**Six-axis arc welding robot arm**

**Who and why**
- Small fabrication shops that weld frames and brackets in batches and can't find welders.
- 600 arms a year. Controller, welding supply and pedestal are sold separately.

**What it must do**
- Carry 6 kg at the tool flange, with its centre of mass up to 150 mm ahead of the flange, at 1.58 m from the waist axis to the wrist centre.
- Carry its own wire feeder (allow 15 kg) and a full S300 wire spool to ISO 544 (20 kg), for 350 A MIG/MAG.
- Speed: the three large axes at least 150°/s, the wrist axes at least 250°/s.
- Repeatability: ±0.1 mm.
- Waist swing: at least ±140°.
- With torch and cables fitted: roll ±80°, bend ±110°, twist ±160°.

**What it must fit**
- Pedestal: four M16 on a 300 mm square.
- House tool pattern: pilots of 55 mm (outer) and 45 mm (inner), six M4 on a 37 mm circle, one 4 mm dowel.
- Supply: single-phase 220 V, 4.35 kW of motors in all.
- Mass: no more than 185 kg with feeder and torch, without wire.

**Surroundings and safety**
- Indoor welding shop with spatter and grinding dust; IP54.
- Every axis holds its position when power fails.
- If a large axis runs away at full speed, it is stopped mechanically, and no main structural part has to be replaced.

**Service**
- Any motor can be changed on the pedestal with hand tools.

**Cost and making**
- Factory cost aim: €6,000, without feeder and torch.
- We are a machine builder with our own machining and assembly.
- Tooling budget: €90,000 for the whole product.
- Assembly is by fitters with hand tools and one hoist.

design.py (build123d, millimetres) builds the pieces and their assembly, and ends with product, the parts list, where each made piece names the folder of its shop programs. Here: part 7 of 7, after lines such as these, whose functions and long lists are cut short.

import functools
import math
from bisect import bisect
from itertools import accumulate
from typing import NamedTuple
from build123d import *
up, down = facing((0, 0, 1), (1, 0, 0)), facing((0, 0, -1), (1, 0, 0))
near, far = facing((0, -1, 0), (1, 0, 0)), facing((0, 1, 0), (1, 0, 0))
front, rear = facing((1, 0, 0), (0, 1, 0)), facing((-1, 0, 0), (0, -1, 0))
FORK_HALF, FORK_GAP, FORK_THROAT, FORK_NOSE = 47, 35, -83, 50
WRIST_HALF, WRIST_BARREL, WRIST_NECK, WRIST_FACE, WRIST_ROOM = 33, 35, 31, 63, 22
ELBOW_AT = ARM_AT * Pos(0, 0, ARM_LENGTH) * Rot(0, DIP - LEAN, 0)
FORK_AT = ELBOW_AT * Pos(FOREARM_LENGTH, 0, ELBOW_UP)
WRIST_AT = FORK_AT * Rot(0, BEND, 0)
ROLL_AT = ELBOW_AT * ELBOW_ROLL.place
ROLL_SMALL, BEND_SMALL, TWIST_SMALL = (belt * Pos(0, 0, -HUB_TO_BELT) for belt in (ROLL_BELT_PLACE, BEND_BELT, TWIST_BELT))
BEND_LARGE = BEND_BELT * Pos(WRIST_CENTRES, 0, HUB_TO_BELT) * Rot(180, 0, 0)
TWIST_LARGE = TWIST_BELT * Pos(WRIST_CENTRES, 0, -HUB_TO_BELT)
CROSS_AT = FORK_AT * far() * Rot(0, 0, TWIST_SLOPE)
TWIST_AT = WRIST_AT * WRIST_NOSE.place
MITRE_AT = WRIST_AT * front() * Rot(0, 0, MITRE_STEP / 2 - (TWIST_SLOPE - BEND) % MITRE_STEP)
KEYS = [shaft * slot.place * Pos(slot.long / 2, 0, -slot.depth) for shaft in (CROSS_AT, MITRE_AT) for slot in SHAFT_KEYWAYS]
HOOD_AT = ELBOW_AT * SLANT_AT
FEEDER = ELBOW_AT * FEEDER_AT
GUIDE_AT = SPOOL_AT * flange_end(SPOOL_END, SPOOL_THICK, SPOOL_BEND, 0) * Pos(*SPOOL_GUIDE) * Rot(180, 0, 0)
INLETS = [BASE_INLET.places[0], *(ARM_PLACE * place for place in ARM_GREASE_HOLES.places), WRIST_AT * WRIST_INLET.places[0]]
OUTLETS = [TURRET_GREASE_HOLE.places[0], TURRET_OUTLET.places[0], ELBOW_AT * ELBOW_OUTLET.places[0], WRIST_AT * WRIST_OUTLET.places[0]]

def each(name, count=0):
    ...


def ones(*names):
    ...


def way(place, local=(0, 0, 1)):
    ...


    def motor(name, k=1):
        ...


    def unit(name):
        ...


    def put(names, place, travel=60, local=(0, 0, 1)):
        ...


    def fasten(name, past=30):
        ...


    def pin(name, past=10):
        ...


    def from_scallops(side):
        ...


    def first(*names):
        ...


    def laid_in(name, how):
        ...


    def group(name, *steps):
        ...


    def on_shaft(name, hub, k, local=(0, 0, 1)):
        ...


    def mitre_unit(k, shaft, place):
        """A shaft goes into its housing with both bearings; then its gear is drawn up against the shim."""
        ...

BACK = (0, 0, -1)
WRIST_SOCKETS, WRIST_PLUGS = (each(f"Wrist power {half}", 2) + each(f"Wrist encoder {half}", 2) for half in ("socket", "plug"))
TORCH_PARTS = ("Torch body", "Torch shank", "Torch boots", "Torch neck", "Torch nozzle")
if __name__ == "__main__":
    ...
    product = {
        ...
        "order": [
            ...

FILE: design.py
            group("forearm",
                  first("Forearm"), pin("Forearm dowel"), group("lead clip", first("Lead post"), put("Lead clip-2", near()), fasten("Lead clip screw")),
                  {"put": ["@lead clip"], "path": [way(FORK_AT, move) for move in ((0, -10, 0), (110, 0, 0), (0, -100, 0))]}, put("Post sealing ring", far()), fasten("Lead post screw"),
                  group("wrist body", first("Wrist body"), put("Wrist dowel", near(), 20)), {"put": ["@wrist body"], "path": [way(WRIST_AT, move) for move in ((0, (FORK_GAP - WRIST_HALF) / 2, 0), (110, 0, 0))]},
                  group("bend reducer", first(*unit("Bend reducer")), put("Bend output O-ring", far())), put(["@bend reducer"], near()), fasten("Bend case screw"), put(each("Wrist body screw"), far(), 90),
                  group("twist housing", first("Twist housing"), *mitre_unit(2, "Twist shaft", MITRE_AT), put("Key-4", KEYS[3], 30)), put(["@twist housing"], TWIST_AT, 70), fasten("Housing screw"),
                  group("trunnion", first("Trunnion"), put(ones("Fork bearing inner ring", "Fork bearing outer ring"), near()), put("Fork spacer", near()), laid_in("Trunnion O-ring", "opened"),
                        *mitre_unit(1, "Cross shaft", CROSS_AT), put("Cross shaft seal", far()), put("Key-2", KEYS[1], 30)),
                  put(["@trunnion"], far()), fasten("Trunnion screw"),
                  group("twist reducer", first(*unit("Twist reducer")), laid_in("Twist case O-ring", "opened"), put("Twist output O-ring", TWIST_AT), pin("Flange dowel")),
                  put(["@twist reducer"], TWIST_AT), fasten("Twist case screw"), fasten("Generator screw"), put("Tool flange", TWIST_AT), fasten("Flange screw"),
                  *on_shaft("Wrist pulley", BEND_LARGE, 4, BACK), *on_shaft("Wrist pulley-2", TWIST_LARGE, 5),
                  put("Grease nipple-4", INLETS[3], 15), put("Sealing ring-4", OUTLETS[3], 15), fasten("Wrist outlet screw", 10)),
            put(["@forearm"], ROLL_AT), from_scallops(-1), from_scallops(1),
            group("bend motor", first(*motor("Wrist motor"), "Wrist motor rotor"), put("Wrist motor plate", near()), fasten("Bend motor screw", 110), *on_shaft("Wrist motor pulley", BEND_SMALL, 2)),
            put(["@bend motor"], near(), 130), laid_in("Wrist belt", "wound"), fasten("Bend plate screw"),
            group("twist motor", first(*motor("Wrist motor", 2), "Wrist motor rotor-2"), put("Wrist motor plate-2", far()), fasten("Twist motor screw", 110), *on_shaft("Wrist motor pulley-2", TWIST_SMALL, 3)),
            put(["@twist motor"], far(), 130), laid_in("Wrist belt-2", "wound"), fasten("Twist plate screw"), put(WRIST_PLUGS, ELBOW_AT, 150, (-1, 0, 0)),
            put("Side gasket", near()), put("Near cover", near()), fasten("Near cover screw"), put("Side gasket-2", far()), put("Far cover", far()), fasten("Far cover screw"),
            put("Drum gasket", far()), put("Drum cover", far()), fasten("Drum cover screw"), put("Elbow gasket", HOOD_AT), put("Elbow cover", HOOD_AT), fasten("Elbow cover screw"),
            group("connector plate",
                  first("Connector plate"), put(ones("Power socket", "Signal socket"), rear()), fasten("Socket screw"), put("Plate earth washer", front()), put("Earth lug", front()), fasten("Earth screw"),
                  put("Cell case", rear()), fasten("Cell case screw"), put(each("Standoff", 4), front()), fasten("Standoff screw"), put("Encoder board", front()), fasten("Board screw")),
            put("Connector gasket", rear()), put(["@connector plate"], rear()), fasten("Connector plate screw"), put("Back-up cell", rear()), put("Cell lid", rear()), fasten("Cell lid screw"),
            group("spool arm", first("Spool arm"), put(ones("Guide ring", "Hose ring"), near()), fasten("Ring screw"), put(ones("Lock nut-2", "Lock nut-7"), far()), put("Spool spindle", far()), fasten("Spindle screw"),
                  put(ones("Conduit coupling", "Wire eyelet"), GUIDE_AT), put("Coupling nut", GUIDE_AT, 30, BACK)),
            put(["@spool arm"], rear()), fasten("Spool arm screw"),
            put("Brake lining", far(), 130), put(ones("Spool hub", "Spool nut"), far(), 130), put("Brake lining-2", far()), put("Brake washer", far()), put("Brake spring", far()), put("Spring washer", far()),
            put(ones("Star knob", "Knob stud"), far()), put("Cable clip", up()), fasten("Anchor screw"),
            put("Feeder bracket", FEEDER), fasten("Bracket screw"), put("Lead grommet", FEEDER, 30, (1, 0, 0)), put("Wire feeder", FEEDER),
            put(each("Feeder washer", 4), FEEDER), fasten("Feeder screw"), put(each("Lock nut", 6)[2:], FEEDER, 20, BACK),
            put("Harness post-2", FEEDER, 60, (-1, 0, 0)), fasten("Supply post screw"), put("Current cable clip", FEEDER, 60, (-1, 0, 0)), put("Hose clip", FEEDER, 60, (-1, 0, 0)), fasten("Supply clip screw"),
            group("sensor adapter", first("Sensor adapter"), pin("Tool dowel")), put(["@sensor adapter"], TWIST_AT), put(each("Adapter washer", 6), TWIST_AT), fasten("Adapter screw"),
            put(ones("Collision sensor", "Sensor bellows"), TWIST_AT), fasten("Sensor screw"), pin("Clamp dowel"),
            put("Torch clamp", TWIST_AT), fasten("Clamp mount screw"), put(ones(*TORCH_PARTS), TWIST_AT, 120), fasten("Clamp screw"), laid_in("Lead tie", "tied"),
            put(ones("Weld plug", "Control plug", "Sensor plug", "Gas plug"), up()),
        ],
        "show": [
            {"move": {"waist": -40, "shoulder": 22, "elbow": 8, "roll": 25, "bend": -30, "twist": 60}, "seconds": 1.4},
            {"move": {"waist": -14, "shoulder": 17, "elbow": 16, "roll": 10, "bend": -33, "twist": 25}, "seconds": 1.1, "steady": True},
            {"move": {"waist": 14, "shoulder": 17, "elbow": 16, "roll": -10, "bend": -33, "twist": -25}, "seconds": 1.1, "steady": True},
            {"move": {"waist": 50, "shoulder": -12, "elbow": -15, "roll": -70, "bend": -135, "twist": -120}, "seconds": 1.4},
            {"move": {"waist": 0, "shoulder": 0, "elbow": 0, "roll": 0, "bend": 0, "twist": 0}, "seconds": 1.2},
        ],
        "carries": [{"on": ["Feeder bracket-1"], "newtons": 150}, {"on": ["Spool hub-1"], "newtons": 200}],
        "stands": False,
        "mounted": ["Base-1"],
        # IP54 is the rating of motors, gear chambers, arm and base, which its bottom cover closes toward the pedestal
        "spec": {"grams": 168000, "volts": 220, "watts": 4350, "ip": 54},
    }
